Subject: Flat servo motor for our placement axes

Hello,

We build axis modules for a large maker of placement machines. We need a flat AC servo motor with an incremental encoder, 20,000 a year. Our customer takes about 3% off our price every year, so hand work and adjusting at assembly hurt us most. We can pay €80 a motor, leads and plug included.

It must give 200 W: 0.637 N m continuously at 3000 rpm, 1.91 N m at peak, and 4500 rpm at the top. Our amplifier runs on 200 V and gives 2 A, or 6 A at peak. It reads 2048 pulses a turn and an index on three RS-422 pairs, and wants the pole signals on the same pairs just after power-up. It supplies 5 V, 0.2 A at most. Rotor inertia may be 0.25 kg cm² at most. The axes are level, so no holding brake is needed.

The motor goes on an aluminium plate, 250 x 250 x 6 mm: 80 mm square flange, pilot 70 h7 and 3 mm high, four 7 mm holes on a 90 mm circle for M6 screws put in from the motor's side. The shaft is 14 h6 and ends 30 mm ahead of the mounting face, with a 5 mm keyway, 20 mm long and open at the tip, and an M3 thread in its end. A belt pulls it sideways with 245 N, 5 mm from the tip, and 68 N pushes it inward. The bearings should last 20,000 hours at 3000 rpm.

We have 70 mm behind the mounting face. The leads must leave at one side, be at least 250 mm long and end in one 14-way edge plug of 3.96 mm pitch. Mass with leads: 1.6 kg at most. The hall is dry, 0 to 40 °C and dusty, so we ask for IP50, and for IEC 60034-1.

I assume you have what motor makers usually have: winding, machining, grinding, presses and electronics assembly in house, and suppliers for castings, forgings, mouldings, profiles, sheet metal, springs, plating and painting.

Regards

## Design

**What the belt does to the bearings**

The belt pulls 25 mm ahead of the mounting face. With bearing centres 4.5 and 40 mm behind that face, the front bearing takes 245 × 65 / 35.5 = 449 N and the rear one 204 N.

The front bearing has to pass over a 14 mm shaft end, so its bore is 15. A 6002 (about 5.6 kN) would last (5600/449)³ million turns, or about 11,000 h at 3000 rpm. A 6202 (about 7.65 kN) gives 27,000 h, so it goes in. The 68 N push is 0.15 of the front load, too little to shorten that. A 6001 (about 5.1 kN) gives 87,000 h at the rear.

Bending is greatest under the front bearing: 245 N × 29.5 mm on a 15 mm section is 22 MPa. Even tripled for the sharp relief beside it, that is 66 MPa, and C45 stands about 250 in a turning shaft.

**Getting 200 W into 70 mm**

Torque goes with bore squared times stack length. A slim 60 mm body with a 28 mm bore would need a 31 mm stack instead of 18, and the motor would reach 75 mm. So the body fills the 80 mm square.

A wider rotor would shorten it further, but a 43 mm bore brings inertia to about 0.28 kg cm². With a 37 mm bore and a 36 mm rotor, the magnets add 0.075, the cores 0.09, the shaft 0.03 and the bearing rings and code wheel 0.03: 0.22 in all.

Overlapping windings stand 12 mm or more out of a stack. Coils wound on single teeth stand out under 6 mm, which saves about 12 mm over both ends. I take twelve teeth and eight poles. Both bearing hubs reach in under the coil ends, by 3.3 mm in front and 2.3 mm behind.

**Torque from 2 A**

Each phase has four coils of 80 turns in series. With an estimated 0.93 T in the gap and a winding factor of 0.84, torque per ampere is 2.12 × 640 × 0.84 × 0.93 T × 0.018 m × 0.01825 m = 0.35 N m. That makes about 0.7 N m at 2 A. At 6 A the iron begins to saturate, and I estimate 1.94 N m. Back voltage at 4500 rpm is about 95 V between lines, well under the supply.

The magnets sit in two rows, 7.5° apart. Twelve slots and eight poles cog every 15°, so the rows cancel the main part of it. One sintered core serves both rows: its poles stand 3.75° off the keyway, and the second core is turned over. At 4500 rpm a 1.7 g magnet pulls outward with 6 N on about 90 mm² of adhesive, so no sleeve is needed.

Wire of 0.45 mm gives about 3 ohms a phase when hot, so 3 × 2² × 3 = 36 W of heat at rated current. The housing's 0.026 m² would need a rise of some 140 K to shed that to air. The heat must go through frame and flange into the customer's plate, whose 0.12 m² brings the housing's rise down to about 25 K.

**Holding the shaft lengthwise**

The front bearing locates the rotor. A pressed steel cover clamps its outer ring against a shoulder in the flange. The cover meets the ring 0.3 mm before its rim meets the flange, and the limits take up 0.25 at worst, so it still clamps.

The inward push of 68 N pulls the shaft's collar away from the inner ring, so the press fit must hold it. At the least interference, 7 µm, about 24 MPa on 420 mm² with friction 0.1 gives 1 kN.

A wave washer loads the floating rear bearing with 40 N. Above that, the push takes up the front bearing's end play.

**An encoder nobody adjusts**

A bought, closed encoder is about 30 mm long. Behind the bracket, which ends at 48 mm, it would reach 78 mm, and I estimate it would take a third of the €80. So disc, magnet ring and board are built into the motor's own cover.

One reflective chip reads a 256-line track and multiplies it by eight. Three Hall latches read the ring for the pole signals. The board draws up to an estimated 0.15 A.

Hand alignment is designed out. The output keyway, rotor keyway and encoder flat lie in one line on the shaft. A pin clocks the stator in the frame, a dowel clocks the bracket, and a peg clocks the encoder base. The peg's 0.1 mm of play each way at a radius of 22 mm is 0.26°, or 1° electrical.

**Housings at 20,000 a year**

Milling four housings from solid would not fit the price, so shapes come from tools and only seats and holes are machined.

- **Frame:** extruded 6063-T6, sawn and bored. An extrusion needs no draft and brings the tie-screw passages with it. In steel it would weigh about 220 g more and take the motor to 1.62 kg.
- **Flange and rear bracket:** die-cast A380 with turned spigots and bearing seats.
- **Encoder cover and outlets:** die-cast zinc.
- **Stator:** 36 stamped sheets of 0.5 mm, locked together in the die.
- **Insulators and encoder base:** moulded PBT with glass fibre. Insulators and film liners keep the wire 2.5 mm from iron along the surface.
- **Shaft:** turned, milled and ground. The encoder hub is turned from 6061.

The corners are recessed to 25 mm from the middle, which leaves 6.7 mm beside each M6 screw's axis for its 10 mm head. Bearings, magnets, screws, disc, ring, plugs and the board's socket are bought.

**Leads and dust**

The power lead leaves through the frame, the encoder lead through the cover, on the same side. An outlet squeezes a rubber grommet round each. The power lead's braid is tied to its outlet's bare metal neck. Its earth core ends in a lug on the back of the bracket, away from the winding. A ring-shaped board joins the coils and takes the phase cores.

The bearings have rubber seals. The cover's gasket is squeezed from 0.8 to 0.65 mm by feet that set the gap.

**Building and opening it**

The stator is wound, varnished and bonded into the frame. The front bearing and its cover go into the flange, the rotor is pressed in, and the frame is guided over it. The bracket lies with its seat upward, holding shim and wave washer, while the motor is lowered on. Four M3 x 40 screws tie everything together. Encoder base, hub, board and cover follow, then outlets, braid and plug. The encoder can be reached by undoing its lead's outlet and four cover screws, without opening the motor.

**Check against the brief**

- Continuous torque, 0.637 N m: not shown yet. About 0.7 is calculated, 9% over, but from an estimated field and before iron and bearing drag; torque and heating on the plate to be tested at 40 °C.
- Peak torque, 1.91 N m: estimated at 1.94, a thin margin; to be tested. If either torque falls short, the slots have room for 87 turns.
- Top speed and voltage: met by calculation.
- Inertia: met, 0.22 of 0.25 kg cm².
- Pulses, pole signals and 5 V supply: to be tested. Chip and Hall latches aren't in the model yet. The chip's pads and its 1 to 3 mm working gap must be confirmed with its maker before boards are ordered.
- Flange and shaft end: met; 80 mm square, pilot 70 h7 x 3, 7 mm holes on 90 mm; 14 h6, 30 mm out, keyway 5 x 20, M3.
- Length: met, 62 of 70 mm.
- Side loads and bearing life: met by calculation, 27,000 h at the front for 20,000 asked. Grease life is to be tested.
- Inward push: held, but above 40 N the shaft shifts by the bearing's end play. The encoder gap is 1.9 mm; less 0.5 of tolerance and about 0.2 of play, 1.2 is left, so it can take that.
- Mass: met, about 1.4 of 1.6 kg with leads.
- Leads: met, about 280 mm, on one side, in the asked plug.
- IP50 and IEC 60034-1: to be tested. There is no oil seal on the shaft, so the motor doesn't suit an oil-filled gearbox. It has no temperature sensor either, so the amplifier must limit the current.
- No adjusting at assembly: met for the encoder, whose disc and ring are cemented on a jig; rotors are still balanced. Hand work remains on phase cores, braid, sleeves and plug, and must be timed and cut down.
- €80: not costed. Quotes and assembly times are needed before release, with the yearly 3% in mind.

design.py (build123d, millimetres) builds the pieces and their assembly, and ends with product, the parts list, where each made piece names the folder of its shop programs. Its other words: bodies: what moves as one, the first standing still; joins: how the copies of a body hold; joints: a tree, each at 0 in the pose drawn; flexible: thin and springy; cables: drawn only; order: each copy with the way it comes from, and how far; show: about six seconds of the product at work; stands: false if it is held, hung or bolted down; mounted: what a wall, door or bench holds; in_place: wound, tied or threaded where it sits; yearly: how many are made in a year; spec: the ratings, loads, sizes and flows of such a product; drives: what moves each axis; tolerances: datums, sizes and fits that matter, by piece. Part 1 of 2:

FILE: design.py
"""Flat AC servo motor: 200 W, 200 V, 0.637 N m, 3000 rpm, 80 mm flange, incremental encoder.

Pieces on the motor's axis have it as their z, pointing to the rear, with y up. Names that end
in _Z are stations: distances behind the mounting face.
"""
import functools
import math

from build123d import *


# ---- Outline and stations
SIZE = 80
CORNER_R = 7
RECESS, RECESS_R, LOBE_R = 25, 7, 3  # the corner recesses give a key room at the mounting screws
FLANGE_T = 8
FRAME_Z, BRACKET_Z, GASKET_Z, REAR_Z = 11.5, 44, 48, 62
GASKET_T, GASKET_GAP = 0.8, 0.65  # free, and as the cover's feet let it be squeezed
COVER_Z = GASKET_Z + GASKET_GAP
STOCK = 0.5  # on cast faces that are machined
DRAFT, CORE_DRAFT, MOULD_DRAFT = 1, 2.5, 0.5
CAST_R = 1
LEAD_IN = 0.4
CLEAR_R = 60  # beyond the flange's corners

# ---- Mounting face
PILOT_D, PILOT_H = 70, 3  # h7 pilot of the 80 mm servo flange
BOLT_CIRCLE, BOLT_D = 90, 7  # for M6
DISH_D, DISH_FLOOR_D, DISH_DEPTH = 62, 58, 0.4  # the pilot's face is relieved inside its rim
WELL_D, WELL_Z = 49, 0  # the recess that keeps the bearing cover and its screws behind the pilot's face and the shaft's step

# ---- Screws
M2, M3 = 2, 3
M2_CLEAR, M3_CLEAR = 2.4, 3.4
TAP_DRILL, PITCH = {M2: 1.6, M3: 2.5}, {M2: 0.4, M3: 0.5}
PAN_HEAD = {2: (4, 1.6), 2.2: (4.2, 1.8), 3: (5.6, 2.4)}  # ISO 7045 and ISO 7049: across, high
TIE_CIRCLE, TIE_ANGLE, COVER_SCREW_ANGLE = 83, 30, 60
TIE_L, TIE_SINK_D, TIE_SINK = 40, 6, 2.5
CAP_SCREW_CIRCLE, CAP_SCREW_L = 43, 5
COVER_SCREW_L, COVER_THREAD = 20, 8.5
DOWEL_D, DOWEL_CIRCLE, DOWEL_ANGLE = 2, 80, 292.5  # one in each end of the frame clocks the flange and the bracket
DOWEL_L, DOWEL_DEPTH, DOWEL_CLEAR = 8, 4.5, 2.1  # they enter before the spigots do

# ---- Bearings: bore, outside, width, inner ring's outside
FRONT_BEARING, FRONT_BEARING_Z = (15, 35, 11, 21.4), -1  # 6202, sealed, C3 clearance
REAR_BEARING, REAR_BEARING_Z = (12, 28, 8, 17.1), 36  # 6001, sealed
COLLAR_Z = FRONT_BEARING_Z + FRONT_BEARING[2]
FRONT_SEAT_D = FRONT_BEARING[1] + 0.02  # within H7, with room for retaining compound
WAVE_Z = REAR_BEARING_Z + REAR_BEARING[2]
WAVE_OD, WAVE_ID, WAVE_T, WAVE_H = 27.6, 23, 0.3, 1.4  # 3.42 high when free
SHIM_ID, SHIM_OD, SHIM_T = 20, 27.9, 0.5  # DIN 988

# ---- Bearing cover: a flat rim and two pressed steps, each from one radius to the next
CAP_D, CAP_HOLE, CAP_T = 47.5, 19.5, 0.8
# It meets the bearing's outer ring this much before the flange, and gives as its screws draw the rim down, so it always bears on the ring:
# 0.05 is left with the deepest seat (0.03), the highest step (0.1) and the narrowest bearing (0.12)
CAP_NIP = 0.3
CAP_Z = WELL_Z - CAP_NIP
CAP_STEPS = ((19.2, 17.3, CAP_Z - FRONT_BEARING_Z), (15.5, 13.5, 0.5))

# ---- Stator
SLOTS, SHEETS, SHEET_T = 12, 36, 0.5
STACK_Z, STACK_L = 14, SHEETS * SHEET_T
STACK_END_Z = STACK_Z + STACK_L
STATOR_D, STATOR_BORE, GLUE = 73, 37, 0.03
TOOTH_W, SHOE_X, YOKE_X, SLOT_MOUTH, SLOT_R = 5.8, 19.7, 31.5, 2.2, 0.3
INTERLOCK_CIRCLE, INTERLOCK_COUNT, INTERLOCK_D, INTERLOCK_H, INTERLOCK_FIT = 62, 6, 1.5, 0.25, 0.02
KEY_PIN_L, KEY_PIN_Z, NOTCH_W, NOTCH_DEPTH = 5, 18.5, 2.1, 1.9  # the pin lies under the label, and the stack's notch slides over it
LINER_T, LINER_OVER = 0.25, 2.25  # the film stands out of the stack, which makes 2.5 of creepage from wire to iron
INSULATOR_D, SADDLE_R, CHEEK_T, INNER_CHEEK_H, OUTER_CHEEK_H = 67.6, 0.5, 1.2, 4.8, 6.5
SADDLE_T = LINER_OVER + SADDLE_R
STUD_CIRCLE, STUD_D, STUD_L, STUD_HOLE = 65.4, 1.5, 2, 1.7  # two studs set each end insulator on the stack
# Six square-laid layers of wire, 0.513 over its enamel, hold 18 + 18 + 18 + 15 + 11 + 7 = 87 turns and leave the gap for a needle of 1.6
TURNS, WIRE_D, COIL_X, COIL_BUILD, COIL_GAP = 80, 0.45, (21.7, 31), 3.1, 2
PIN_D, PIN_L, PIN_CIRCLE, PIN_SEAT_W, PIN_SEAT_H, PIN_HOLE, PIN_DEPTH = 1, 6, 65, 3, 5, 0.99, 3  # pins and pads keep 2.5 from all earthed metal
PIN_ANGLE = 360 / SLOTS / 4
RING_OD, RING_ID, RING_T, RING_HOLE, RING_NOTCH = 68, 38, 1, 1.2, 4
RING_Z = STACK_END_Z + OUTER_CHEEK_H
FIRST_COIL = 60  # the angle of the first coil of phase U; V and W follow
PHASE_R, PHASE_BESIDE = (27.6, 23.8, 20.5), 12  # the cores of U, V and W are soldered in beside their coils' heads, which leaves room for their ends
PHASE_ANGLES = [FIRST_COIL - PHASE_BESIDE + k * 360 / SLOTS for k in range(3)]

# ---- Rotor
POLES, STAGGER = 8, 7.5
ROTOR_D, CORE_D, CORE_BORE, CORE_L = 36, 30, 16, STACK_L / 2
CORE_RIB_W, CORE_RIB_H = 1.2, 0.7
MAGNET_EDGE, MAGNET_SPAN, MAGNET_L = 1.2, 39.5, 8.9
KEY_W, KEY_DEPTH, HUB_KEY_DEPTH, ROTOR_KEY_L = 5, 3, 2.3, 16  # DIN 6885

# ---- Shaft
SHAFT_D, TIP_Z, STEP_Z = 14, -30, -3  # 14 h6
KEYWAY_L, KEYWAY_ANGLE = 20, 150
END_THREAD, END_DRILL, CENTRE_D = 6, 8.5, 3.3  # M3
COLLAR_D, SPACER_D, NECK_D, STUB_D = 19.2, 15, 11, 6
HUB_Z, SHAFT_END_Z = 50, 58.5
FLAT_Z, FLAT_DEPTH = 54, 0.5  # in line with the keyways, so it sets the encoder to the poles
PRESS, SLIP = 0.03, 0.03
FRONT_FIT, REAR_FIT = 0.011, 0.005  # the middles of m5, which holds the thrust, and of k5
RELIEF_W, RELIEF_DEPTH = 1.5, 0.2

# ---- Inside of the housings
SPIGOT_L = 2
FLANGE_POCKET_D, FLANGE_FLOOR_Z = 69, 2
FLANGE_HUB_D, FLANGE_HUB_TIP_D, FLANGE_HUB_Z, SHOULDER_D = 40, 37, 11.5, 30
FLANGE_WALL, LOBE_FLOOR_Z, SPIGOT_PAD_W, TIE_BOSS_R = 2, 3, 20, 3
RIB_W, RIB_Z, CAP_BOSS_D = 2.5, 5, 5.5
FRAME_L, FRAME_RAW_BORE, FRAME_REAR_BORE, TIE_VOID_D = BRACKET_Z - FRAME_Z, 70, 72, 4
FRONT_SPIGOT_R, REAR_SPIGOT_R = STATOR_D / 2, FRAME_REAR_BORE / 2  # js6 in H7: they line the bearings up
BRACKET_T, BRACKET_WEB, BRACKET_POCKET_D = GASKET_Z - BRACKET_Z, 3, 69
BRACKET_HUB_D, BRACKET_HUB_L, BRACKET_HOLE = 33.5, 8.5, 20
SEAT_FLOOR = WAVE_Z + WAVE_H + SHIM_T - BRACKET_Z
REGISTER_D, REGISTER_ID, REGISTER_H, GASKET_HOLE = 70, 66.5, 2, 70.2
BOSS_CIRCLE, BOSS_D, BASE_SCREW_L = 59, 7.5, 6
EARTH_ANGLE, LUG_ANGLE, EARTH_WAY_R, EARTH_WAY_D = 60, 160, 29, 6.5  # the lug passes through the bracket and is screwed to its back, away from the winding
LOCK_WASHER = (6.2, 3.6, 0.8)  # DIN 127 B for M3, pressed flat

# ---- Encoder cover
COVER_H, COVER_WALL, COVER_BACK, COVER_EDGE_R = REAR_Z - COVER_Z, 2.5, 2, 1.5
NOTCH_Z, NOTCH_R = 57, 4
FOOT_R, GASKET_NOTCH_R, GASKET_TIP_R = 2.7, 2.9, 0.8  # round the cover screws
COVER_BOSS_R, OUTLET_BOSS_W, OUTLET_BOSS_Y = 6.3, 5.5, 33.5

# ---- Outlets: across, along the motor, high
POWER_OUTLET, POWER_Z, POWER_SCREW_X, POWER_SCREW_L = (21, 14, 6), 39, 8.2, 8
POWER_SINK_D, POWER_SINK = 5, 1.8
POWER_NECK_D, POWER_NECK_H = 11, 15
SIGNAL_OUTLET, SIGNAL_Z, SIGNAL_SCREW_X, SIGNAL_SCREW_L = (23, 11.5, 9.5), 54.5, 8.5, 12
SIGNAL_SINK_D, SIGNAL_SINK = 6.6, 3.5
LEAD_D, LEAD_HOLE, GROMMET_BORE = 6, 7.5, 5.6
GROMMET_D, GROMMET_L, GROMMET_SLEEVE_D, GLAND_D, GLAND_DEPTH = 8.8, 3.8, 7.4, 9.6, 3.3
LABEL, LABEL_Z = (31, 14, 0.1), 23.5

# ---- Encoder
BASE_D, BASE_WALL, BASE_FLOOR, BASE_H, BASE_SPIGOT_L, BASE_HOLE = 51, 1.5, 1.2, 6.8, 1.5, 12
EAR_D, EAR_T = 6.4, 2
BASE_PEG_R, BASE_PEG_D, BASE_PEG_L, BASE_PEG_HOLE = 22, 2.3, 2.5, 2.5  # clocks the base on the bracket
POST_CIRCLE, POST_D, POST_ANGLE, POST_HOLE, BOARD_SCREW = 55, 4.6, 30, 1.8, (2.2, 6.5)
PEG_D, PEG_H, PEG_HOLE, PEG_R, PEG_ANGLES = 1.4, 1.5, 1.5, (BASE_D - BASE_WALL) / 2, (0, 195)
# A reflective chip on the board's front, straight below the shaft, carries the light source and reads all phases from one track.
# It stands 1.9 from the disc and works from 1 to 3, and up to 0.5 off its place; the pieces hold the gap to 0.5 and the place to 0.4
OPTIC_R, DISC_D, DISC_T = 11, 26, 0.5
POLE_RING = (34, 27, 1)  # outside, inside, thick; three Hall latches read it
HUB_D, HUB_L, HUB_FLANGE_T, DISC_SEAT_H, SET_SCREW_AT, SET_SCREW_L = 14, 8.6, 1, 1.5, 6.3, 4  # a key reaches the screws over the base's rim
BOARD_D, BOARD_HOLE, BOARD_FLAT, BOARD_T, BOARD_SCREW_HOLE = 62, 16, 26, 1.2, 2.4
BOARD_Z = GASKET_Z + BASE_H
SOCKET, SOCKET_WAYS, SOCKET_PITCH = (13, 4.2, 3.4), 9, 1.25

# ---- Leads, as they lie
BRAID_D, BRAID_BORE, WEAVE_DEPTH, WEAVE_STEP, CARRIERS = 10.6, 8, 0.6, 2, 8
TIE_D, TIE_W, TIE_T, TIE_H = 14, 2.5, 1, 8.4
SLEEVE_WALL = 0.4
CORE_POWER_D, CORE_SIGNAL_D = 1.5, 0.9
BRAID_PATH = [(0, POWER_Z, SIZE + TIE_H - TIE_W / 2), (0, POWER_Z, 96), (-2, 39, 107), (-3, 40.5, 119), (-3.5, 44, 134), (-2, 48.5, 144.5), (0, 55, 151.5),
              (5, 63.5, 154), (16.5, 68, 152), (31, 67, 144.5), (43, 65, 132), (53, 62, 112.5), (59.5, 60, 93.5), (66.5, 59, 76), (79.5, 59, 57), (93, 60, 35.5), (97.5, 60.5, 28.5)]
MARKER_D, MARKER_ENDS = 7.2, [(61.5, 70, 94), (66, 69, 85)]
SIGNAL_PATH = [(0, SIGNAL_Z, 92), (2, 54, 111), (3.5, 52, 128.5), (7.5, 49, 142.5), (15, 48, 155.5), (25, 54, 162), (34.5, 63, 157.5), (43.5, 71, 144.5),
               (51.5, 73, 123.5), (57.5, 71, 103.5), *MARKER_ENDS, (78, 68.5, 63.5), (89, 68.5, 43.5), (96, 68.5, 31.5), (102, 68.5, 22.5)]
# Along the braid: length from its foot, diameter. It is folded back over the outlet's neck, and pressed smooth under the sleeve
BRAID_FOOT = [(0, TIE_D), (TIE_W, TIE_D), (4, 16.6), (5.5, 17), (7, 17), (8.5, 17), (10, 17), (11.5, 17), (13, 16.6),
              (20, 14.4), (28, 12.4), (38, 11.2), (48, 10.4), (54, 10), (60, 10), (65, 10), (70, 10)]
UPPER_SLEEVE = [(11.5, 19.5), (18, 17), (26, 14.6), (38, 13.6), (48, 13.4), (48.5, 12.6), (54, 11.8), (60, 11.2), (65, 11.2), (70, 11.2)]
# Round both leads: the middle, depth and width of each section
LOWER_SLEEVE = [((93, 63, 35.5), 18.6, 11.8), ((100, 63.5, 25), 18.6, 11.8), ((107, 65, 16), 15.5, 11), ((112, 65, 11), 11, 9), ((116.5, 65, 7), 8.5, 8)]
PLUG_L, PLUG_W, PLUG_H, PLUG_BODY_L = 32, 30, 19, 23
PLUG_PITCH, PLUG_WAYS, PLUG_ROW, PLUG_CAVITY = 3.96, 7, 4.5, 2.8
PLUG_AT, PLUG_TILT = (128, 89, 2.1), (35.5, -15, 59.5)

MOTOR = Plane((0, 0, SIZE / 2), x_dir=(-1, 0, 0), z_dir=(0, 1, 0)).location
PLUG = Location(PLUG_AT, PLUG_TILT)
FRONT, REAR, UP, DOWN = (0, -1, 0), (0, 1, 0), (0, 0, 1), (0, 0, -1)
BOTTOM = (Align.CENTER, Align.CENTER, Align.MIN)


def polar(r, angle):
    return r * math.cos(math.radians(angle)), r * math.sin(math.radians(angle))


def circle_of(d, count, start=0):
    return [polar(d / 2, start + k * 360 / count) for k in range(count)]


def slope(angle):
    return math.tan(math.radians(angle))


BOLTS = circle_of(BOLT_CIRCLE, 4, 45)
TIES = circle_of(TIE_CIRCLE, 4, TIE_ANGLE)
COVER_SCREWS = circle_of(TIE_CIRCLE, 4, COVER_SCREW_ANGLE)
CAP_SCREWS = circle_of(CAP_SCREW_CIRCLE, 3, 90)
BASE_SCREWS = circle_of(BOSS_CIRCLE, 3)
EARTH, EARTH_WAY = polar(BOSS_CIRCLE / 2, EARTH_ANGLE), (0, EARTH_WAY_R)
DOWEL, BASE_PEG = polar(DOWEL_CIRCLE / 2, DOWEL_ANGLE), (0, -BASE_PEG_R)
POSTS = circle_of(POST_CIRCLE, 3, POST_ANGLE)
PEGS = [polar(PEG_R, angle) for angle in PEG_ANGLES]
INTERLOCKS, STUDS = circle_of(INTERLOCK_CIRCLE, INTERLOCK_COUNT, 90), circle_of(STUD_CIRCLE, 2)
PINS = circle_of(PIN_CIRCLE, 2 * SLOTS, FIRST_COIL - PIN_ANGLE)  # start and end of each coil
PHASE_PADS = [polar(r, angle) for r, angle in zip(PHASE_R, PHASE_ANGLES)]


def body_outline(plane=Plane.XY, inset=0):
    """The square with four recessed corners that the flange's neck, frame, bracket and cover share."""
    with BuildSketch(plane) as outline:
        Rectangle(SIZE - 2 * inset, 2 * (RECESS - inset))
        Rectangle(2 * (RECESS - inset), SIZE - 2 * inset)
        fillet(outline.vertices().filter_by(lambda v: abs(abs(v.X) - abs(v.Y)) > 1), LOBE_R - inset)
        fillet(outline.vertices().filter_by(lambda v: abs(abs(v.X) - abs(v.Y)) < 1), RECESS_R + inset)
    return outline.sketch


def lobe_corners(plane, r, screws=COVER_SCREWS):
    """The four patches that reach from the screws, r round them, out to the lobes' corners."""
    reach = 3 * r
    with BuildSketch(plane) as patches:
        for k, (x, y) in enumerate(screws):
            with Locations(Location((x, y), 90 * k) * Pos(reach / 2 - r, reach / 2 - r)):
                RectangleRounded(reach, reach, r)
    return patches.sketch


def section(points, rounded=(), radius=CAST_R):
    """A half section through the z axis, from (radius, z) corners; those listed by index are rounded."""
    with BuildSketch(Plane.XZ) as half:
        Polygon(*points, align=None)
        for k in rounded:
            fillet(half.vertices().sort_by_distance((*points[k], 0))[0], radius)
    return half.sketch


def cored_hole(d, z_wide, z_narrow):
    """The half section of a cored hole, d across at its narrow end."""
    return section([(0, z_wide), (d / 2 + abs(z_wide - z_narrow) * slope(CORE_DRAFT), z_wide), (d / 2, z_narrow), (0, z_narrow)])


def cast_rim(inner, outer, foot, top):
    """The half section of a ring that stands on a cast face, with draft and fillets."""
    lean, sunk = abs(top - foot) * slope(CORE_DRAFT), foot - math.copysign(STOCK, top - foot)
    return section([(inner - CAST_R, sunk), (inner - CAST_R, foot), (inner, foot), (inner + lean, top), (outer - lean, top), (outer, foot),
                    (outer + CAST_R, foot), (outer + CAST_R, sunk)], rounded=(2, 5), radius=0.6 * CAST_R)


def core_pin(d, z_wide, z_narrow):
    with BuildPart() as pin:
        revolve(cored_hole(d, z_wide, z_narrow), Axis.Z)
    return pin.part


# ---------------------------------------------------------------- Flange
# Turned contours, (radius, z)
FLANGE_FACE = [(CLEAR_R, 0), (PILOT_D / 2, 0), (PILOT_D / 2, LEAD_IN - PILOT_H), (PILOT_D / 2 - LEAD_IN, -PILOT_H)]
FLANGE_BORE = [(DISH_D / 2, -PILOT_H), (DISH_FLOOR_D / 2, DISH_DEPTH - PILOT_H), (WELL_D / 2, DISH_DEPTH - PILOT_H), (WELL_D / 2, WELL_Z),
               (FRONT_SEAT_D / 2 + LEAD_IN, WELL_Z), (FRONT_SEAT_D / 2, WELL_Z + LEAD_IN), (FRONT_SEAT_D / 2, COLLAR_Z), (SHOULDER_D / 2, COLLAR_Z),
               (SHOULDER_D / 2, FRAME_Z + SPIGOT_L)]
FLANGE_SPIGOT = [(FRONT_SPIGOT_R - LEAD_IN, FRAME_Z + SPIGOT_L), (FRONT_SPIGOT_R, FRAME_Z + SPIGOT_L - LEAD_IN),
                 (FRONT_SPIGOT_R, FRAME_Z), (CLEAR_R, FRAME_Z)]


@functools.cache
def flange_casting():
    top, front = FRAME_Z + SPIGOT_L + STOCK, -PILOT_H - STOCK
    pocket_r, hub_r, seat_r = FLANGE_POCKET_D / 2, FLANGE_HUB_D / 2, FRONT_BEARING[1] / 2 - STOCK
    lean = slope(CORE_DRAFT)
    with BuildPart() as flange:
        with BuildSketch(Plane.XY.offset(FLANGE_T)):
            RectangleRounded(SIZE, SIZE, CORNER_R)
        extrude(amount=-FLANGE_T - STOCK, taper=DRAFT)
        extrude(body_outline(Plane.XY.offset(FLANGE_T)), FRAME_Z + STOCK - FLANGE_T, taper=DRAFT)
        revolve(cast_rim(WELL_D / 2 - 2 * CAST_R, PILOT_D / 2 + STOCK, -STOCK, front), Axis.Z)
        revolve(cast_rim(pocket_r - CAST_R, STATOR_D / 2 + STOCK, FRAME_Z + STOCK, top), Axis.Z)
        # The pocket for the coil ends, round the bearing's hub
        revolve(section([(0, top), (pocket_r, top), (pocket_r - (top - FLANGE_FLOOR_Z) * lean, FLANGE_FLOOR_Z),
                         (hub_r + (FLANGE_T - FLANGE_FLOOR_Z) * lean, FLANGE_FLOOR_Z), (hub_r, FLANGE_T),
                         (FLANGE_HUB_TIP_D / 2, FLANGE_HUB_Z), (0, FLANGE_HUB_Z)], rounded=(2, 3)), Axis.Z, mode=Mode.SUBTRACT)
        # It runs out into the lobes, and leaves four pads of the spigot
        with BuildSketch(Plane.XY.offset(FRAME_Z + STOCK)):
            with GridLocations(SIZE / 2 + SPIGOT_PAD_W, SIZE / 2 + SPIGOT_PAD_W, 2, 2):
                Rectangle(SIZE / 2, SIZE / 2)
        extrude(amount=SPIGOT_L, taper=-CORE_DRAFT, mode=Mode.SUBTRACT)
        with BuildPart(mode=Mode.SUBTRACT) as corners:
            with BuildSketch(Plane.XY.offset(FRAME_Z + STOCK)):
                add(body_outline(inset=FLANGE_WALL))
                Rectangle(SIZE, SPIGOT_PAD_W, mode=Mode.SUBTRACT)
                Rectangle(SPIGOT_PAD_W, SIZE, mode=Mode.SUBTRACT)
                Circle(hub_r + 5 * CAST_R, mode=Mode.SUBTRACT)
                add(lobe_corners(Plane.XY, TIE_BOSS_R, TIES), mode=Mode.SUBTRACT)
                with Locations(DOWEL):
                    Circle(TIE_BOSS_R, mode=Mode.SUBTRACT)
                offset(amount=-1.5 * CAST_R)
                offset(amount=1.5 * CAST_R)
            extrude(amount=LOBE_FLOOR_Z - FRAME_Z - STOCK, taper=CORE_DRAFT)
            fillet(corners.edges().group_by(Axis.Z)[0], 0.6 * CAST_R)
        with BuildSketch(Plane.XY.offset(FLANGE_FLOOR_Z - STOCK)):
            with PolarLocations((TIE_CIRCLE / 2 + hub_r - CAST_R) / 2, 4, TIE_ANGLE):
                Rectangle(TIE_CIRCLE / 2 - hub_r + CAST_R, RIB_W)
            with Locations(*CAP_SCREWS):
                Circle(CAP_BOSS_D / 2)
        extrude(amount=RIB_Z - FLANGE_FLOOR_Z + STOCK, taper=CORE_DRAFT)
        # Cores for the dish, the well, the bearing seat and the holes
        revolve(section([(0, front), (DISH_D / 2, front), (DISH_FLOOR_D / 2, front + DISH_DEPTH), (WELL_D / 2 - STOCK, front + DISH_DEPTH),
                         (WELL_D / 2 - STOCK - PILOT_H * lean, WELL_Z - STOCK),
                         (seat_r + STOCK / 2, WELL_Z - STOCK), (seat_r - STOCK / 2, COLLAR_Z - STOCK), (SHOULDER_D / 2 - STOCK, COLLAR_Z - STOCK),
                         (SHOULDER_D / 2 - STOCK - PILOT_H * lean, FLANGE_HUB_Z), (0, FLANGE_HUB_Z)], rounded=(4, 6), radius=0.6 * CAST_R), Axis.Z, mode=Mode.SUBTRACT)
        with Locations(*BOLTS):
            add(core_pin(BOLT_D - 2 * STOCK, -STOCK, FLANGE_T), mode=Mode.SUBTRACT)
    return flange.part


def make_flange():
    with BuildPart() as flange:
        add(flange_casting())
        revolve(section(FLANGE_FACE + FLANGE_BORE + FLANGE_SPIGOT), Axis.Z, mode=Mode.INTERSECT)
        with Locations(*BOLTS):
            Hole(BOLT_D / 2)
        with Locations(*TIES):
            Hole(M3 / 2)
        with Locations(Plane.XY.reverse()):
            with Locations(*[(x, -y) for x, y in TIES]):
                CounterSinkHole(M3 / 2, M3 / 2 + LEAD_IN, counter_sink_angle=90)
        with Locations(*CAP_SCREWS):
            Hole(M2 / 2)
        with Locations((*DOWEL, FRAME_Z)):
            CounterSinkHole(DOWEL_CLEAR / 2, DOWEL_CLEAR / 2 + LEAD_IN, DOWEL_DEPTH, counter_sink_angle=90)
    return flange.part


def cap_contour(lift=0):
    """The bearing cover's inner face (or, lifted by its thickness, its outer one) from rim to hole: lines and arcs in (radius, z)."""
    z = 0
    with BuildLine() as contour:
        last = (CAP_D / 2, lift)
        for outer, inner, rise in CAP_STEPS:
            turn = 2 * math.degrees(math.atan(rise / (outer - inner)))
            bend = (outer - inner) / 2 / math.sin(math.radians(turn))
            flat = Line(last, (outer, z + lift))
            foot = JernArc(flat @ 1, (-1, 0), bend + (CAP_T / 2 - lift), -turn)
            last = JernArc(foot @ 1, foot % 1, bend - (CAP_T / 2 - lift), turn) @ 1
            z += rise
        Line(last, (CAP_HOLE / 2, z + lift))
    return contour.wire()


def make_bearing_cover():
    with BuildPart() as cap:
        with BuildSketch(Plane.XZ):
            with BuildLine():
                inner, outer = cap_contour(), cap_contour(CAP_T)
                add([inner, outer])
                Line(inner @ 0, outer @ 0)
                Line(inner @ 1, outer @ 1)
            make_face()
        revolve(axis=Axis.Z)
        with Locations(*CAP_SCREWS):
            Hole(M2_CLEAR / 2)
    return cap.part


# ---------------------------------------------------------------- Frame
FRAME_BORE = [(STATOR_D / 2 + LEAD_IN, 0), (STATOR_D / 2, LEAD_IN), (STATOR_D / 2, STACK_END_Z - FRAME_Z), (FRAME_REAR_BORE / 2, STACK_END_Z - FRAME_Z),
              (FRAME_REAR_BORE / 2, FRAME_L - LEAD_IN), (FRAME_REAR_BORE / 2 + LEAD_IN, FRAME_L)]


def frame_profile():
    with BuildSketch() as profile:
        add(body_outline())
        Circle(FRAME_RAW_BORE / 2, mode=Mode.SUBTRACT)
        with Locations(*TIES):
            Circle(TIE_VOID_D / 2, mode=Mode.SUBTRACT)
    return profile.sketch


def make_frame():
    with BuildPart() as frame:
        extrude(frame_profile(), FRAME_L)
        revolve(section([(0, 0), *FRAME_BORE, (0, FRAME_L)]), Axis.Z, mode=Mode.SUBTRACT)
        with Locations(*[(x, y, FRAME_L - COVER_THREAD) for x, y in COVER_SCREWS]):
            Cylinder(M3 / 2, COVER_THREAD, align=BOTTOM, mode=Mode.SUBTRACT)
        with BuildSketch(Plane.XZ):
            with Locations((0, POWER_Z - FRAME_Z)):
                Circle(LEAD_HOLE / 2)
                with GridLocations(2 * POWER_SCREW_X, 0, 2, 1):
                    Circle(M2 / 2)
        extrude(amount=-SIZE / 2, mode=Mode.SUBTRACT)
        with BuildSketch(Plane.XZ):  # for the pin that clocks the stator
            with Locations((0, KEY_PIN_Z - FRAME_Z)):
                Circle(DOWEL_D / 2)
        extrude(amount=-SIZE / 2, mode=Mode.SUBTRACT)
        with Locations((*DOWEL, 0), (*DOWEL, FRAME_L - DOWEL_DEPTH)):
            Cylinder(DOWEL_D / 2, DOWEL_DEPTH, align=BOTTOM, mode=Mode.SUBTRACT)
    return frame.part


# ---------------------------------------------------------------- Rear bracket
BRACKET_SPIGOT = [(CLEAR_R, 0), (REAR_SPIGOT_R, 0), (REAR_SPIGOT_R, LEAD_IN - SPIGOT_L), (REAR_SPIGOT_R - LEAD_IN, -SPIGOT_L)]
BRACKET_BORE = [(REAR_BEARING[1] / 2 + LEAD_IN, -BRACKET_HUB_L), (REAR_BEARING[1] / 2, LEAD_IN - BRACKET_HUB_L), (REAR_BEARING[1] / 2, SEAT_FLOOR),
                (BRACKET_HOLE / 2, SEAT_FLOOR), (BRACKET_HOLE / 2, BRACKET_T - LEAD_IN)]
BRACKET_WELL = [(BRACKET_HOLE / 2 + LEAD_IN, BRACKET_T), (REGISTER_ID / 2, BRACKET_T), (REGISTER_ID / 2, BRACKET_T + REGISTER_H)]
BRACKET_REGISTER = [(REGISTER_D / 2 - LEAD_IN, BRACKET_T + REGISTER_H), (REGISTER_D / 2, BRACKET_T + REGISTER_H - LEAD_IN), (REGISTER_D / 2, BRACKET_T), (CLEAR_R, BRACKET_T)]


@functools.cache
def bracket_casting():
    back, front, floor = BRACKET_T + STOCK, -SPIGOT_L - STOCK, BRACKET_T - BRACKET_WEB
    hub_r, pocket_r, seat_r, lean = BRACKET_HUB_D / 2, BRACKET_POCKET_D / 2, REAR_BEARING[1] / 2 - STOCK, slope(CORE_DRAFT)
    with BuildPart() as bracket:
        extrude(body_outline(Plane.XY.offset(-STOCK)), BRACKET_T + 2 * STOCK, taper=DRAFT)
        revolve(cast_rim(BRACKET_POCKET_D / 2 - CAST_R, FRAME_REAR_BORE / 2 + STOCK, -STOCK, front), Axis.Z)
        revolve(cast_rim(REGISTER_ID / 2 - STOCK, REGISTER_D / 2 + STOCK, back, back + REGISTER_H), Axis.Z)
        # The hub reaches in under the coil ends, and the pocket round it takes the leads
        revolve(section([(0, front), (pocket_r, front), (pocket_r - (floor - front) * lean, floor), (0, floor)], rounded=(2,)), Axis.Z, mode=Mode.SUBTRACT)
        revolve(section([(0, -BRACKET_HUB_L - STOCK), (hub_r, -BRACKET_HUB_L - STOCK), (hub_r + BRACKET_HUB_L * lean, floor), (hub_r + 3 * CAST_R, floor),
                         (hub_r + 3 * CAST_R, SEAT_FLOOR), (0, SEAT_FLOOR)], rounded=(2,)), Axis.Z)
        with BuildSketch(Plane.XY.offset(SEAT_FLOOR)):
            for x, y in (*BASE_SCREWS, EARTH):  # bosses, tied to the pocket's wall
                with Locations(Location((x, y), math.degrees(math.atan2(y, x)))):
                    SlotCenterPoint((CAST_R, 0), (0, 0), BOSS_D)
        extrude(amount=-SEAT_FLOOR, taper=CORE_DRAFT)
        revolve(section([(0, -BRACKET_HUB_L - STOCK), (seat_r + STOCK / 2, -BRACKET_HUB_L - STOCK), (seat_r - STOCK / 2, SEAT_FLOOR - STOCK),
                         (BRACKET_HOLE / 2 - STOCK, SEAT_FLOOR - STOCK), (BRACKET_HOLE / 2 - STOCK - BRACKET_T * lean, back), (0, back)],
                        rounded=(2,), radius=0.6 * CAST_R), Axis.Z, mode=Mode.SUBTRACT)
    return bracket.part


def make_rear_bracket():
    with BuildPart() as bracket:
        add(bracket_casting())
        beside_hub = [(BRACKET_POCKET_D / 2 - CAST_R, -SPIGOT_L), (BRACKET_POCKET_D / 2 - CAST_R, -BRACKET_HUB_L)]
        revolve(section(BRACKET_SPIGOT + beside_hub + BRACKET_BORE + BRACKET_WELL + BRACKET_REGISTER), Axis.Z, mode=Mode.INTERSECT)
        with Locations(*[(x, y, BRACKET_T) for x, y in TIES]):
            CounterBoreHole(M3_CLEAR / 2, TIE_SINK_D / 2, TIE_SINK)
        with Locations(*COVER_SCREWS):
            Hole(M3_CLEAR / 2)
        with Locations(*BASE_SCREWS, EARTH):
            Hole(M3 / 2)
        with Locations(DOWEL):
            Hole(DOWEL_CLEAR / 2)
        with Locations((*BASE_PEG, BRACKET_T)):
            CounterSinkHole(BASE_PEG_HOLE / 2, BASE_PEG_HOLE / 2 + LEAD_IN, counter_sink_angle=90)
        with Locations((*EARTH_WAY, BRACKET_T)):
            CounterSinkHole(EARTH_WAY_D / 2, EARTH_WAY_D / 2 + LEAD_IN, counter_sink_angle=90)
    return bracket.part


# ---------------------------------------------------------------- Encoder cover
@functools.cache
def cover_casting():
    depth = COVER_H - COVER_BACK
    with BuildPart() as cover:
        extrude(body_outline(), COVER_H, taper=DRAFT)
        fillet(cover.edges().group_by(Axis.Z)[-1], COVER_EDGE_R)
        with BuildSketch():  # the outlet's seat, with stock
            with Locations((0, SIZE / 2 + STOCK - CAST_R)):
                Rectangle(SIGNAL_OUTLET[0] + 2 * STOCK, 2 * CAST_R)
        extrude(amount=COVER_H - COVER_EDGE_R, taper=DRAFT)
        # The hollow leaves bosses under the screw notches, which also centre the cover on the bracket's register
        with BuildPart(mode=Mode.SUBTRACT) as hollow:
            with BuildSketch():
                add(body_outline(inset=COVER_WALL))
                add(lobe_corners(Plane.XY, COVER_BOSS_R), mode=Mode.SUBTRACT)
                offset(amount=-CAST_R)
                offset(amount=CAST_R)
            extrude(amount=depth, taper=DRAFT)
            fillet(hollow.edges().group_by(Axis.Z)[-1], CAST_R / 2)
        with BuildSketch(Plane.XY.offset(depth)):  # bosses for the outlet's screws
            with Locations(*[(side * SIGNAL_SCREW_X, OUTLET_BOSS_Y + OUTLET_BOSS_W / 2) for side in (-1, 1)]):
                RectangleRounded(OUTLET_BOSS_W, OUTLET_BOSS_W, CAST_R)
        extrude(amount=REGISTER_H - depth, taper=DRAFT)
        with BuildSketch():  # feet, which seat on the bracket
            add(lobe_corners(Plane.XY, FOOT_R))
            add(body_outline(), mode=Mode.INTERSECT)
        extrude(amount=-GASKET_GAP, taper=CORE_DRAFT)
        extrude(lobe_corners(Plane.XY.offset(COVER_H), NOTCH_R), NOTCH_Z - REAR_Z, taper=CORE_DRAFT, mode=Mode.SUBTRACT)
        with Locations(*COVER_SCREWS):
            add(core_pin(M3_CLEAR, -GASKET_GAP, NOTCH_Z - COVER_Z), mode=Mode.SUBTRACT)
    return cover.part


def make_encoder_cover():
    with BuildPart() as cover:
        add(cover_casting())
        split(bisect_by=Plane.XZ.offset(-SIZE / 2))
        with BuildSketch(Plane.XZ):
            with Locations((0, SIGNAL_Z - COVER_Z)):
                Circle(LEAD_HOLE / 2)
                with GridLocations(2 * SIGNAL_SCREW_X, 0, 2, 1):
                    Circle(M3 / 2)
        extrude(amount=-SIZE / 2, mode=Mode.SUBTRACT)
    return cover.part


def make_cover_gasket():
    with BuildPart() as gasket:
        with BuildSketch():
            add(body_outline())
            Circle(GASKET_HOLE / 2, mode=Mode.SUBTRACT)
            add(lobe_corners(Plane.XY, GASKET_NOTCH_R), mode=Mode.SUBTRACT)
            offset(amount=-GASKET_TIP_R)
            offset(amount=GASKET_TIP_R)
        extrude(amount=GASKET_T)
    return gasket.part


# ---------------------------------------------------------------- Outlets
def outlet(size, screw_x, screw_hole, sink_d, sink, height):
    """A block that squeezes a grommet onto its lead; a neck rises from it to the height given."""
    length, width, block = size
    with BuildPart() as part:
        with BuildSketch():
            RectangleRounded(length, width, 1.5 * CAST_R)
        extrude(amount=block, taper=1.5 * DRAFT)
        fillet(part.edges().group_by(Axis.Z)[-1], CAST_R / 2)
        if height > block:
            with BuildSketch(Plane.XY.offset(block)):
                Circle(POWER_NECK_D / 2)
            extrude(amount=height - block, taper=DRAFT)
        add(core_pin(GLAND_D - 2 * GLAND_DEPTH * slope(CORE_DRAFT), 0, GLAND_DEPTH), mode=Mode.SUBTRACT)
        add(core_pin(LEAD_HOLE, height, GLAND_DEPTH), mode=Mode.SUBTRACT)
        with GridLocations(2 * screw_x, 0, 2, 1):
            add(core_pin(screw_hole, 0, block - sink), mode=Mode.SUBTRACT)
        with BuildSketch(Plane.XY.offset(block)):  # the heads lie in sinks that are open to the ends
            with GridLocations(2 * screw_x + sink_d, 0, 2, 1):
                SlotCenterToCenter(sink_d, sink_d)
        extrude(amount=-sink, taper=CORE_DRAFT, mode=Mode.SUBTRACT)
    return part.part


def make_power_outlet():
    return outlet(POWER_OUTLET, POWER_SCREW_X, M2_CLEAR + 0.1, POWER_SINK_D, POWER_SINK, POWER_NECK_H)


def make_encoder_outlet():
    return outlet(SIGNAL_OUTLET, SIGNAL_SCREW_X, M3_CLEAR, SIGNAL_SINK_D, SIGNAL_SINK, SIGNAL_OUTLET[2])


def grommet(wall, height):
    """A sleeve that lines the housing's wall and the outlet. It is drawn free: the lead widens it, and the outlet presses its collar down to GLAND_DEPTH."""
    with BuildPart() as part:
        with BuildSketch(Plane.XY.offset(-wall)):
            Circle(GROMMET_SLEEVE_D / 2)
        extrude(amount=wall + height)
        with BuildSketch():
            Circle(GROMMET_D / 2)
        extrude(amount=GROMMET_L)
        Hole(GROMMET_BORE / 2)
    return part.part


def make_power_grommet():
    return grommet((SIZE - FRAME_REAR_BORE) / 2, POWER_NECK_H)


def make_encoder_grommet():
    return grommet(COVER_WALL + STOCK, SIGNAL_OUTLET[2])


# ---------------------------------------------------------------- Stator
HALF_PITCH = 180 / SLOTS


def beside_tooth(x, gap):
    """How far a tooth's share of the slot reaches at x, if gap is left between neighbours."""
    return x * slope(HALF_PITCH) - gap / 2 / math.cos(math.radians(HALF_PITCH))


def slot_wall(lip, inset=0):
    """The wall of one slot along +x, from under one shoe round to the other; lip: how far from the tooth's middle it starts."""
    tooth = [(SHOE_X + inset, lip), (SHOE_X + inset, TOOTH_W / 2 + inset), (YOKE_X - inset, TOOTH_W / 2 + inset)]
    flank = [tuple(Vector(p).rotate(Axis.Z, -HALF_PITCH))[:2] for p in tooth]
    return [*flank, ((YOKE_X - inset) / math.cos(math.radians(HALF_PITCH)), 0), *[(x, -y) for x, y in reversed(flank)]]


def slot_corners():
    """One slot with its mouth, from inside the bore out to the yoke and back."""
    nose = STATOR_BORE / 2 - 2
    return [(nose, -SLOT_MOUTH / 2), *slot_wall(SHOE_Y), (nose, SLOT_MOUTH / 2)]


SHOE_Y, COIL_Y = beside_tooth(SHOE_X, SLOT_MOUTH), TOOTH_W / 2 + LINER_T


def make_stator_lamination():
    """Half-sheared pegs lock it into the pits of the next sheet."""
    with BuildSketch() as slot:
        Polygon(*slot_corners(), align=None)
        fillet(slot.vertices(), SLOT_R)
    with BuildPart() as sheet:
        with BuildSketch():
            Circle(STATOR_D / 2 - GLUE)
            Circle(STATOR_BORE / 2, mode=Mode.SUBTRACT)
            with PolarLocations(0, SLOTS, HALF_PITCH):
                add(slot.sketch, mode=Mode.SUBTRACT)
            with Locations((0, STATOR_D / 2)):
                RectangleRounded(NOTCH_W, 2 * NOTCH_DEPTH, SLOT_R, mode=Mode.SUBTRACT)
            with Locations(*STUDS):
                Circle(STUD_HOLE / 2, mode=Mode.SUBTRACT)
        extrude(amount=SHEET_T)
        with Locations(*INTERLOCKS):
            Cylinder(INTERLOCK_D / 2, INTERLOCK_H, align=BOTTOM, mode=Mode.SUBTRACT)
            with Locations((0, 0, SHEET_T)):
                Cylinder((INTERLOCK_D + INTERLOCK_FIT) / 2, INTERLOCK_H, align=BOTTOM)
    return sheet.part


def make_slot_liner():
    """One creased strip of film lines the whole slot, from under one shoe to under the other."""
    outside, inside = slot_wall(SHOE_Y), slot_wall(SHOE_Y, LINER_T)
    with BuildPart() as liner:
        with BuildSketch() as strip:
            Polygon(*outside, *reversed(inside), align=None)
            fillet([strip.vertices().sort_by_distance((*crease, 0))[0] for crease in outside[1:-1]], SLOT_R)
        extrude(amount=STACK_L / 2 + LINER_OVER, both=True)
    return liner.part


def make_end_insulator():
    """Covers one end of the stack (z = 0). Its saddles carry the wire over the liners' ends, and its cheeks keep the coils and the liners in place."""
    inner, outer = COIL_X
    nose = inner - CHEEK_T
    with BuildPart() as insulator:
        with BuildSketch():
            Circle(INSULATOR_D / 2)
            RegularPolygon(YOKE_X, SLOTS, major_radius=False, rotation=HALF_PITCH, mode=Mode.SUBTRACT)
            with PolarLocations(nose, SLOTS):
                Rectangle(YOKE_X - nose + SLOT_R, TOOTH_W, align=(Align.MIN, Align.CENTER))
        extrude(amount=LINER_OVER)
        with BuildSketch(Plane.XY.offset(LINER_OVER)):  # the outer cheeks are one wall, on which the connection board lies
            Circle(INSULATOR_D / 2)
        extrude(amount=OUTER_CHEEK_H - LINER_OVER, taper=MOULD_DRAFT)
        with BuildSketch(Plane.XY.offset(LINER_OVER)):
            RegularPolygon(outer, SLOTS, major_radius=False, rotation=HALF_PITCH)
        extrude(amount=OUTER_CHEEK_H, taper=-MOULD_DRAFT, mode=Mode.SUBTRACT)
        with BuildPart(mode=Mode.PRIVATE) as saddle:
            with BuildSketch(Plane.YZ.offset(nose + CHEEK_T / 2)):
                RectangleRounded(TOOTH_W, 2 * SADDLE_T, SADDLE_R)
                split(bisect_by=Plane.XZ, keep=Keep.BOTTOM)
            extrude(amount=YOKE_X - nose - CHEEK_T / 2)
            with BuildSketch(Plane.XY.offset(LINER_OVER)):
                with Locations((nose + CHEEK_T / 2, 0)):
                    Rectangle(CHEEK_T, 2 * beside_tooth(nose, COIL_GAP))
            extrude(amount=INNER_CHEEK_H - LINER_OVER, taper=MOULD_DRAFT)
        with PolarLocations(0, SLOTS):
            add(saddle.part)
        with BuildSketch(Plane.XY.offset(PIN_SEAT_H)):  # the wire leaves the coil through a notch and is wrapped on its pin
            with PolarLocations(PIN_CIRCLE / 2, 2 * SLOTS, PIN_ANGLE):
                Rectangle(2 * PIN_SEAT_W, PIN_SEAT_W)
        extrude(amount=OUTER_CHEEK_H - PIN_SEAT_H, mode=Mode.SUBTRACT)
        with Locations(*[(x, y, PIN_SEAT_H) for x, y in PINS]):
            Hole(PIN_HOLE / 2, PIN_DEPTH)
        with Locations(*INTERLOCKS):  # room for the last sheet's pegs
            Cylinder(INTERLOCK_D / 2 + SLOT_R, SHEET_T, align=BOTTOM, mode=Mode.SUBTRACT)
        with Locations(*[(x, y, -STUD_L) for x, y in STUDS]):
            Cylinder(STUD_D / 2, STUD_L, align=BOTTOM)
        chamfer(insulator.edges().group_by(Axis.Z)[0], SLOT_R)
    return insulator.part


def make_coil():
    """Layer-wound, with more layers toward the yoke; the turns are drawn as their envelope."""
    half, bend = STACK_L / 2 + SADDLE_T, SADDLE_R + LINER_T
    full = (COIL_Y + COIL_BUILD - beside_tooth(0, COIL_GAP)) / slope(HALF_PITCH)  # where the slot has room for all layers
    with BuildPart() as coil:
        for x in (COIL_X[0], full, COIL_X[1]):
            build = beside_tooth(min(x, full), COIL_GAP) - COIL_Y
            with BuildSketch(Plane.YZ.offset(x)):
                RectangleRounded(2 * (COIL_Y + build), 2 * (half + build), bend + build)
        loft(ruled=True)
        with BuildSketch(Plane.YZ):
            RectangleRounded(2 * COIL_Y, 2 * half, SADDLE_R)
        extrude(amount=YOKE_X, mode=Mode.SUBTRACT)
        # Start and end pass the wall's notches, and are wrapped twice round their pins
        with BuildSketch(Plane.XY.offset(STACK_L / 2 + PIN_SEAT_H)):
            with Locations(*[polar(PIN_CIRCLE / 2, side * PIN_ANGLE) for side in (-1, 1)]):
                Circle(PIN_D / 2 + WIRE_D)
                Rectangle(PIN_SEAT_W, WIRE_D, align=(Align.MAX, Align.CENTER))
                Circle(PIN_D / 2 + GLUE, mode=Mode.SUBTRACT)
        extrude(amount=2 * WIRE_D)
    return coil.part


def make_connection_board():
    with BuildPart() as board:
        with BuildSketch():
            Circle(RING_OD / 2)
            Circle(RING_ID / 2, mode=Mode.SUBTRACT)
            with Locations((0, RING_OD / 2)):  # marks the top, where the cores come in
                Circle(RING_NOTCH / 2, mode=Mode.SUBTRACT)
            with Locations(*PINS, *PHASE_PADS):
                Circle(RING_HOLE / 2, mode=Mode.SUBTRACT)
        extrude(amount=RING_T)
    return board.part


# ---------------------------------------------------------------- Rotor
JOURNAL_END_Z = WAVE_Z + LEAD_IN
# Ground lengths of the shaft: diameter, from, to
SHAFT_SEATS = [(SHAFT_D, TIP_Z, STEP_Z), (FRONT_BEARING[0] + FRONT_FIT, STEP_Z, COLLAR_Z), (CORE_BORE - SLIP, STACK_Z, STACK_END_Z + LEAD_IN),
               (REAR_BEARING[0] + REAR_FIT, REAR_BEARING_Z, JOURNAL_END_Z), (STUB_D - SLIP / 2, HUB_Z, SHAFT_END_Z)]
# Grinding reliefs at the shoulders: diameter, from
SHAFT_RELIEFS = [(FRONT_BEARING[0] - 2 * RELIEF_DEPTH, COLLAR_Z - RELIEF_W), (CORE_BORE - 2 * RELIEF_DEPTH, STACK_Z),
                 (REAR_BEARING[0] - 2 * RELIEF_DEPTH, REAR_BEARING_Z), (STUB_D - 2 * RELIEF_DEPTH, HUB_Z)]
ROTOR_KEY_Z = STACK_Z + STACK_L / 2


def shaft_contour(stock=0):
    """The shaft's outline from the tip to the collar, and from the rear end to the collar, with stock on the ground diameters."""
    out, front, core, rear, stub = (d / 2 + stock for d, _, _ in SHAFT_SEATS)
    c, core_end = LEAD_IN + stock, SHAFT_SEATS[2][2]
    nose = [(out - c, TIP_Z), (out, TIP_Z + c), (out, STEP_Z), (front, STEP_Z + front - out), (front, COLLAR_Z), (COLLAR_D / 2, COLLAR_Z)]
    tail = [(stub - c, SHAFT_END_Z), (stub, SHAFT_END_Z - c), (stub, HUB_Z), (NECK_D / 2, HUB_Z), (NECK_D / 2, JOURNAL_END_Z + LEAD_IN),
            (rear, JOURNAL_END_Z + LEAD_IN - (rear - NECK_D / 2)), (rear, REAR_BEARING_Z), (SPACER_D / 2, REAR_BEARING_Z), (SPACER_D / 2, core_end + LEAD_IN),
            (core, core_end + LEAD_IN - (core - SPACER_D / 2)), (core, STACK_Z), (COLLAR_D / 2, STACK_Z)]
    return nose, tail


def make_shaft():
    nose, tail = shaft_contour()
    with BuildPart() as shaft:
        revolve(section([(0, TIP_Z), *nose, *reversed(tail), (0, SHAFT_END_Z)]), Axis.Z)
        for d, z in SHAFT_RELIEFS:
            revolve(section([(d / 2, z), (COLLAR_D, z), (COLLAR_D, z + RELIEF_W), (d / 2, z + RELIEF_W)]), Axis.Z, mode=Mode.SUBTRACT)
        with BuildSketch(Plane.YZ.offset(SHAFT_D / 2 - KEY_DEPTH)):  # open at the tip
            with Locations((0, TIP_Z)):
                SlotOverall(2 * KEYWAY_L, KEY_W, rotation=90)
        extrude(amount=KEY_W, mode=Mode.SUBTRACT)
        with BuildSketch(Plane.YZ.offset(CORE_BORE / 2 - KEY_DEPTH)):
            with Locations((0, ROTOR_KEY_Z)):
                SlotOverall(ROTOR_KEY_L, KEY_W, rotation=90)
        extrude(amount=KEY_W, mode=Mode.SUBTRACT)
        with Locations((STUB_D / 2 - FLAT_DEPTH, 0, FLAT_Z)):
            Box(STUB_D, STUB_D, STUB_D, align=(Align.MIN, Align.CENTER, Align.MIN), mode=Mode.SUBTRACT)
        with Locations((0, 0, TIP_Z)):
            Cylinder(M3 / 2, END_THREAD, align=BOTTOM, mode=Mode.SUBTRACT)
            Cylinder(TAP_DRILL[M3] / 2, END_DRILL, align=BOTTOM, mode=Mode.SUBTRACT)
        for z, way in ((TIP_Z, 1), (SHAFT_END_Z, -1)):  # centres for grinding
            revolve(section([(0, z), (CENTRE_D / 2, z), (0, z + way * CENTRE_D / 2 / slope(30))]), Axis.Z, mode=Mode.SUBTRACT)
    return shaft.part


def core_outline():
    """Ribs part the magnets. The poles stand half the stagger off the keyway, so that a second core, turned over, completes it."""
    with BuildSketch() as outline:
        Circle(CORE_D / 2)
        with PolarLocations(CORE_D / 2, POLES, STAGGER / 2 + 180 / POLES):
            RectangleRounded(2 * CORE_RIB_H, CORE_RIB_W, SLOT_R)
    return outline.sketch


def core_hole(d):
    with BuildSketch() as hole:
        Circle(d / 2)
        with Locations(((CORE_BORE / 2 + HUB_KEY_DEPTH) / 2, 0)):
            RectangleRounded(CORE_BORE / 2 + HUB_KEY_DEPTH, KEY_W, SLOT_R)
    return hole.sketch


def make_rotor_core():
    with BuildPart() as core:
        extrude(core_outline(), CORE_L)
        extrude(core_hole(CORE_BORE), CORE_L, mode=Mode.SUBTRACT)
        for z, way in ((0, 1), (CORE_L, -1)):
            revolve(section([(0, z), (CORE_BORE / 2 + LEAD_IN, z), (CORE_BORE / 2, z + way * LEAD_IN), (0, z + way * LEAD_IN)]), Axis.Z, mode=Mode.SUBTRACT)
    return core.part


def make_magnet():
    """Crowned, so that the field round the rotor is nearly a sine."""
    seat, edge = CORE_D / 2 + GLUE, MAGNET_SPAN / 2
    with BuildPart() as magnet:
        with BuildSketch():
            with BuildLine():
                back = ThreePointArc(polar(seat, -edge), (seat, 0), polar(seat, edge))
                crown = ThreePointArc(polar(seat + MAGNET_EDGE, -edge), (ROTOR_D / 2, 0), polar(seat + MAGNET_EDGE, edge))
                Line(back @ 0, crown @ 0)
                Line(back @ 1, crown @ 1)
            make_face()
        extrude(amount=MAGNET_L)
    return magnet.part

# ---------------------------------------------------------------- Encoder
def make_encoder_base():
    """A cup that keeps dust off the disc, and carries the board."""
    with BuildPart() as base:
        with BuildSketch():
            Circle(BASE_D / 2)
            with PolarLocations(POST_CIRCLE / 2 - POST_D / 2, 3, POST_ANGLE):
                SlotCenterToCenter(POST_D, POST_D)
        extrude(amount=BASE_H, taper=MOULD_DRAFT)
        with BuildSketch():
            with PolarLocations(BOSS_CIRCLE / 2 - EAR_D / 2, 3):
                RectangleRounded(2 * EAR_D, EAR_D, EAR_T)
        extrude(amount=EAR_T, taper=MOULD_DRAFT)
        with BuildSketch(Plane.XY.offset(BASE_H)):
            Circle(BASE_D / 2 - BASE_WALL)
        extrude(amount=BASE_FLOOR - BASE_H, taper=MOULD_DRAFT, mode=Mode.SUBTRACT)
        with BuildSketch():
            Circle(BRACKET_HOLE / 2 - 0.05)
            Circle(BRACKET_HOLE / 2 - BASE_WALL, mode=Mode.SUBTRACT)
        extrude(amount=-BASE_SPIGOT_L, taper=MOULD_DRAFT)
        chamfer(base.edges().group_by(Axis.Z)[0].sort_by(SortBy.RADIUS)[-1], LEAD_IN)
        with Locations((*BASE_PEG, -BASE_PEG_L)):
            Cylinder(BASE_PEG_D / 2, BASE_PEG_L, align=BOTTOM)
        chamfer(base.edges().group_by(Axis.Z)[0], LEAD_IN)
        with Locations(*[(x, y, BASE_H) for x, y in PEGS]):
            Cylinder(PEG_D / 2, PEG_H, align=BOTTOM)
        Hole(BASE_HOLE / 2)
        with Locations(*BASE_SCREWS):
            Hole(M3_CLEAR / 2)
        with Locations(*POSTS):
            Hole(POST_HOLE / 2)
    return base.part


HUB_OUTSIDE = [(HUB_D / 2 - GLUE - LEAD_IN, HUB_L), (HUB_D / 2 - GLUE, HUB_L - LEAD_IN), (HUB_D / 2 - GLUE, DISC_SEAT_H), (POLE_RING[1] / 2 - GLUE, DISC_SEAT_H),
               (POLE_RING[1] / 2 - GLUE, HUB_FLANGE_T), (POLE_RING[0] / 2, HUB_FLANGE_T), (POLE_RING[0] / 2, 0)]
HUB_BORE = [(STUB_D / 2 + LEAD_IN, 0), (STUB_D / 2, LEAD_IN), (STUB_D / 2, HUB_L)]
SET_SCREW_ANGLES = (0, 90)  # the first bears on the shaft's flat
SET_SCREW_TIPS = (STUB_D / 2 - FLAT_DEPTH, SHAFT_SEATS[-1][0] / 2)


def make_encoder_hub():
    with BuildPart() as hub:
        revolve(section(HUB_OUTSIDE + HUB_BORE), Axis.Z)
        for angle in SET_SCREW_ANGLES:
            with BuildSketch(Plane((0, 0, SET_SCREW_AT), z_dir=(*polar(1, angle), 0))):
                Circle(M3 / 2)
            extrude(amount=HUB_D, mode=Mode.SUBTRACT)
    return hub.part


def make_encoder_board():
    with BuildPart() as board:
        with BuildSketch():
            Circle(BOARD_D / 2)
            split(bisect_by=Plane.XZ.offset(-BOARD_FLAT))
            Circle(BOARD_HOLE / 2, mode=Mode.SUBTRACT)
            for places, d in ((POSTS, BOARD_SCREW_HOLE), (PEGS, PEG_HOLE)):
                with Locations(*places):
                    Circle(d / 2, mode=Mode.SUBTRACT)
        extrude(amount=BOARD_T)
    return board.part


def make_socket():
    """A nine-way wire-to-board socket of 1.25 pitch, its mouth toward +y."""
    width, depth, height = SOCKET
    with BuildPart() as socket:
        Box(width, depth, height, align=(Align.CENTER, Align.MAX, Align.MIN))
        with Locations((0, 0, height / 2)):
            Box(width - 1, 2 * (depth - 1), height - 1, mode=Mode.SUBTRACT)
        with Locations((width / 4, 0, height - 0.5)):  # the key's slot
            Box(1, 2 * (depth - 1), 1, mode=Mode.SUBTRACT)
    return socket.part


def make_lead_plug():
    width, depth, height = SOCKET
    with BuildPart() as plug:
        with Locations((0, 1 - depth, height / 2)):
            Box(width - 1 + PRESS, depth, height - 1, align=(Align.CENTER, Align.MIN, Align.CENTER))
        with Locations((width / 4, 1 - depth, height - 0.5)):
            Box(0.9, depth, 0.8, align=(Align.CENTER, Align.MIN, Align.CENTER))
        with BuildSketch(Plane.XZ):
            with Locations((0, height / 2)):
                with GridLocations(SOCKET_PITCH, 0, SOCKET_WAYS, 1):
                    Rectangle(CORE_SIGNAL_D + 0.1, CORE_SIGNAL_D + 0.3)
        extrude(amount=1, both=True, mode=Mode.SUBTRACT)
    return plug.part


# ---------------------------------------------------------------- Standard parts
def make_ring(outside, inside, height):
    with BuildPart() as ring:
        Cylinder(outside / 2, height, align=BOTTOM)
        if inside:
            Hole(inside / 2)
    return ring.part


def make_dowel(length):
    with BuildPart() as dowel:
        Cylinder(DOWEL_D / 2, length, align=BOTTOM)
        chamfer(dowel.edges().filter_by(GeomType.CIRCLE), DOWEL_D / 10)
    return dowel.part


def make_plate(length, width, height):
    with BuildPart() as plate:
        with BuildSketch():
            RectangleRounded(length, width, 0.5)
        extrude(amount=height)
    return plate.part


def ball_track(bore, outside, width, play=0):
    with BuildPart() as track:
        with Locations((0, 0, width / 2)):
            Torus((bore + outside) / 4, 0.15 * (outside - bore) + play)
    return track.part


def make_inner_ring(bore, outside, width, ring_d):
    with BuildPart() as ring:
        add(make_ring(ring_d, bore, width))
        chamfer(ring.edges().filter_by(GeomType.CIRCLE).group_by(SortBy.RADIUS)[0], 0.3)
        add(ball_track(bore, outside, width, 0.01), mode=Mode.SUBTRACT)
    return ring.part


def make_outer_ring(bore, outside, width, ring_d):
    """With its seals, and its balls as one ring."""
    land, seal, inside = outside / 2 - 2.5, 0.3, ring_d / 2 + 0.05
    with BuildPart() as ring:
        revolve(section([(inside, seal), (land, seal), (land, 0), (outside / 2, 0), (outside / 2, width), (land, width), (land, width - seal), (inside, width - seal)]), Axis.Z)
        chamfer(ring.edges().filter_by(GeomType.CIRCLE).group_by(SortBy.RADIUS)[-1], 0.3)
        add(ball_track(bore, outside, width))
    return ring.part


def make_wave_washer():
    wave = (WAVE_H - WAVE_T) / 2
    rims = [Edge.make_spline([(*polar(d / 2, a), wave + wave * math.cos(math.radians(3 * a))) for a in range(0, 360, 10)], periodic=True) for d in (WAVE_ID, WAVE_OD)]
    with BuildPart() as washer:
        extrude(Face.make_surface_from_curves(*rims), amount=WAVE_T, dir=(0, 0, 1))
    return washer.part


def make_pan_screw(d, length):
    across, high = PAN_HEAD[d]
    with BuildPart() as screw:
        Cylinder(across / 2, high, align=BOTTOM)
        fillet(screw.edges().group_by(Axis.Z)[-1], 0.55 * high)
        with Locations((0, 0, -length)):
            Cylinder(d / 2, length, align=BOTTOM)
        chamfer(screw.edges().group_by(Axis.Z)[0], 0.12 * d)
        for turn in (0, 90):  # the cross recess
            with BuildSketch(Plane.XZ.rotated((0, 0, turn))):
                Polygon((-d / 2, high), (-d / 8, 0.3 * high), (d / 8, 0.3 * high), (d / 2, high), align=None)
            extrude(amount=d / 9, both=True, mode=Mode.SUBTRACT)
    return screw.part


def make_lock_washer():
    with BuildPart() as washer:
        add(make_ring(*LOCK_WASHER))
        Box(LOCK_WASHER[0], 0.4, 2 * LOCK_WASHER[2], align=(Align.MIN, Align.CENTER, Align.CENTER), mode=Mode.SUBTRACT)
    return washer.part


def make_set_screw():
    with BuildPart() as screw:
        with Locations((0, 0, -SET_SCREW_L)):
            Cylinder(M3 / 2, SET_SCREW_L, align=BOTTOM)
        chamfer(screw.edges().group_by(Axis.Z)[0], 0.36)
        with BuildSketch():
            RegularPolygon(0.75, 6, major_radius=False)
        extrude(amount=-1.2, mode=Mode.SUBTRACT)
    return screw.part


def make_rotor_key():
    with BuildPart() as key:
        with BuildSketch():
            SlotOverall(ROTOR_KEY_L, KEY_W)
        extrude(amount=KEY_W)
        chamfer(key.edges().group_by(Axis.Z)[0] + key.edges().group_by(Axis.Z)[-1], 0.3)
    return key.part


LUG_D, LUG_T, LUG_BARREL_D, LUG_BARREL = 5.7, 0.75, 3.3, (4.2, 9)


def make_earth_lug():
    start, end = LUG_BARREL
    with BuildPart() as lug:
        with BuildSketch():
            Circle(LUG_D / 2)
            Rectangle(start + 0.6, 0.85 * LUG_BARREL_D, align=(Align.MIN, Align.CENTER))
            Circle(1.6, mode=Mode.SUBTRACT)
        extrude(amount=LUG_T)
        with BuildSketch(Plane.YZ.offset(start)):
            with Locations((0, LUG_BARREL_D / 2 + 0.05)):
                Circle(LUG_BARREL_D / 2)
                Circle(LUG_BARREL_D / 2 - LUG_T, mode=Mode.SUBTRACT)
        extrude(amount=end - start)
    return lug.part


# ---------------------------------------------------------------- Leads and plug
def headings(points, first=None, last=None):
    """The direction of a smooth run at each of its points."""
    points = [Vector(p) for p in points]
    legs = [(b - a).normalized() for a, b in zip(points, points[1:])]
    return [Vector(first or legs[0]).normalized(), *((a + b).normalized() for a, b in zip(legs, legs[1:])), Vector(last or legs[-1]).normalized()]


def braid_plane(length):
    """Square to the braid, so far from its foot, and measured from there."""
    path = braid_path()
    way = path % (length / path.length)
    return Plane(path @ (length / path.length) - Vector(BRAID_PATH[0]), x_dir=Vector(REAR).cross(way), z_dir=way)
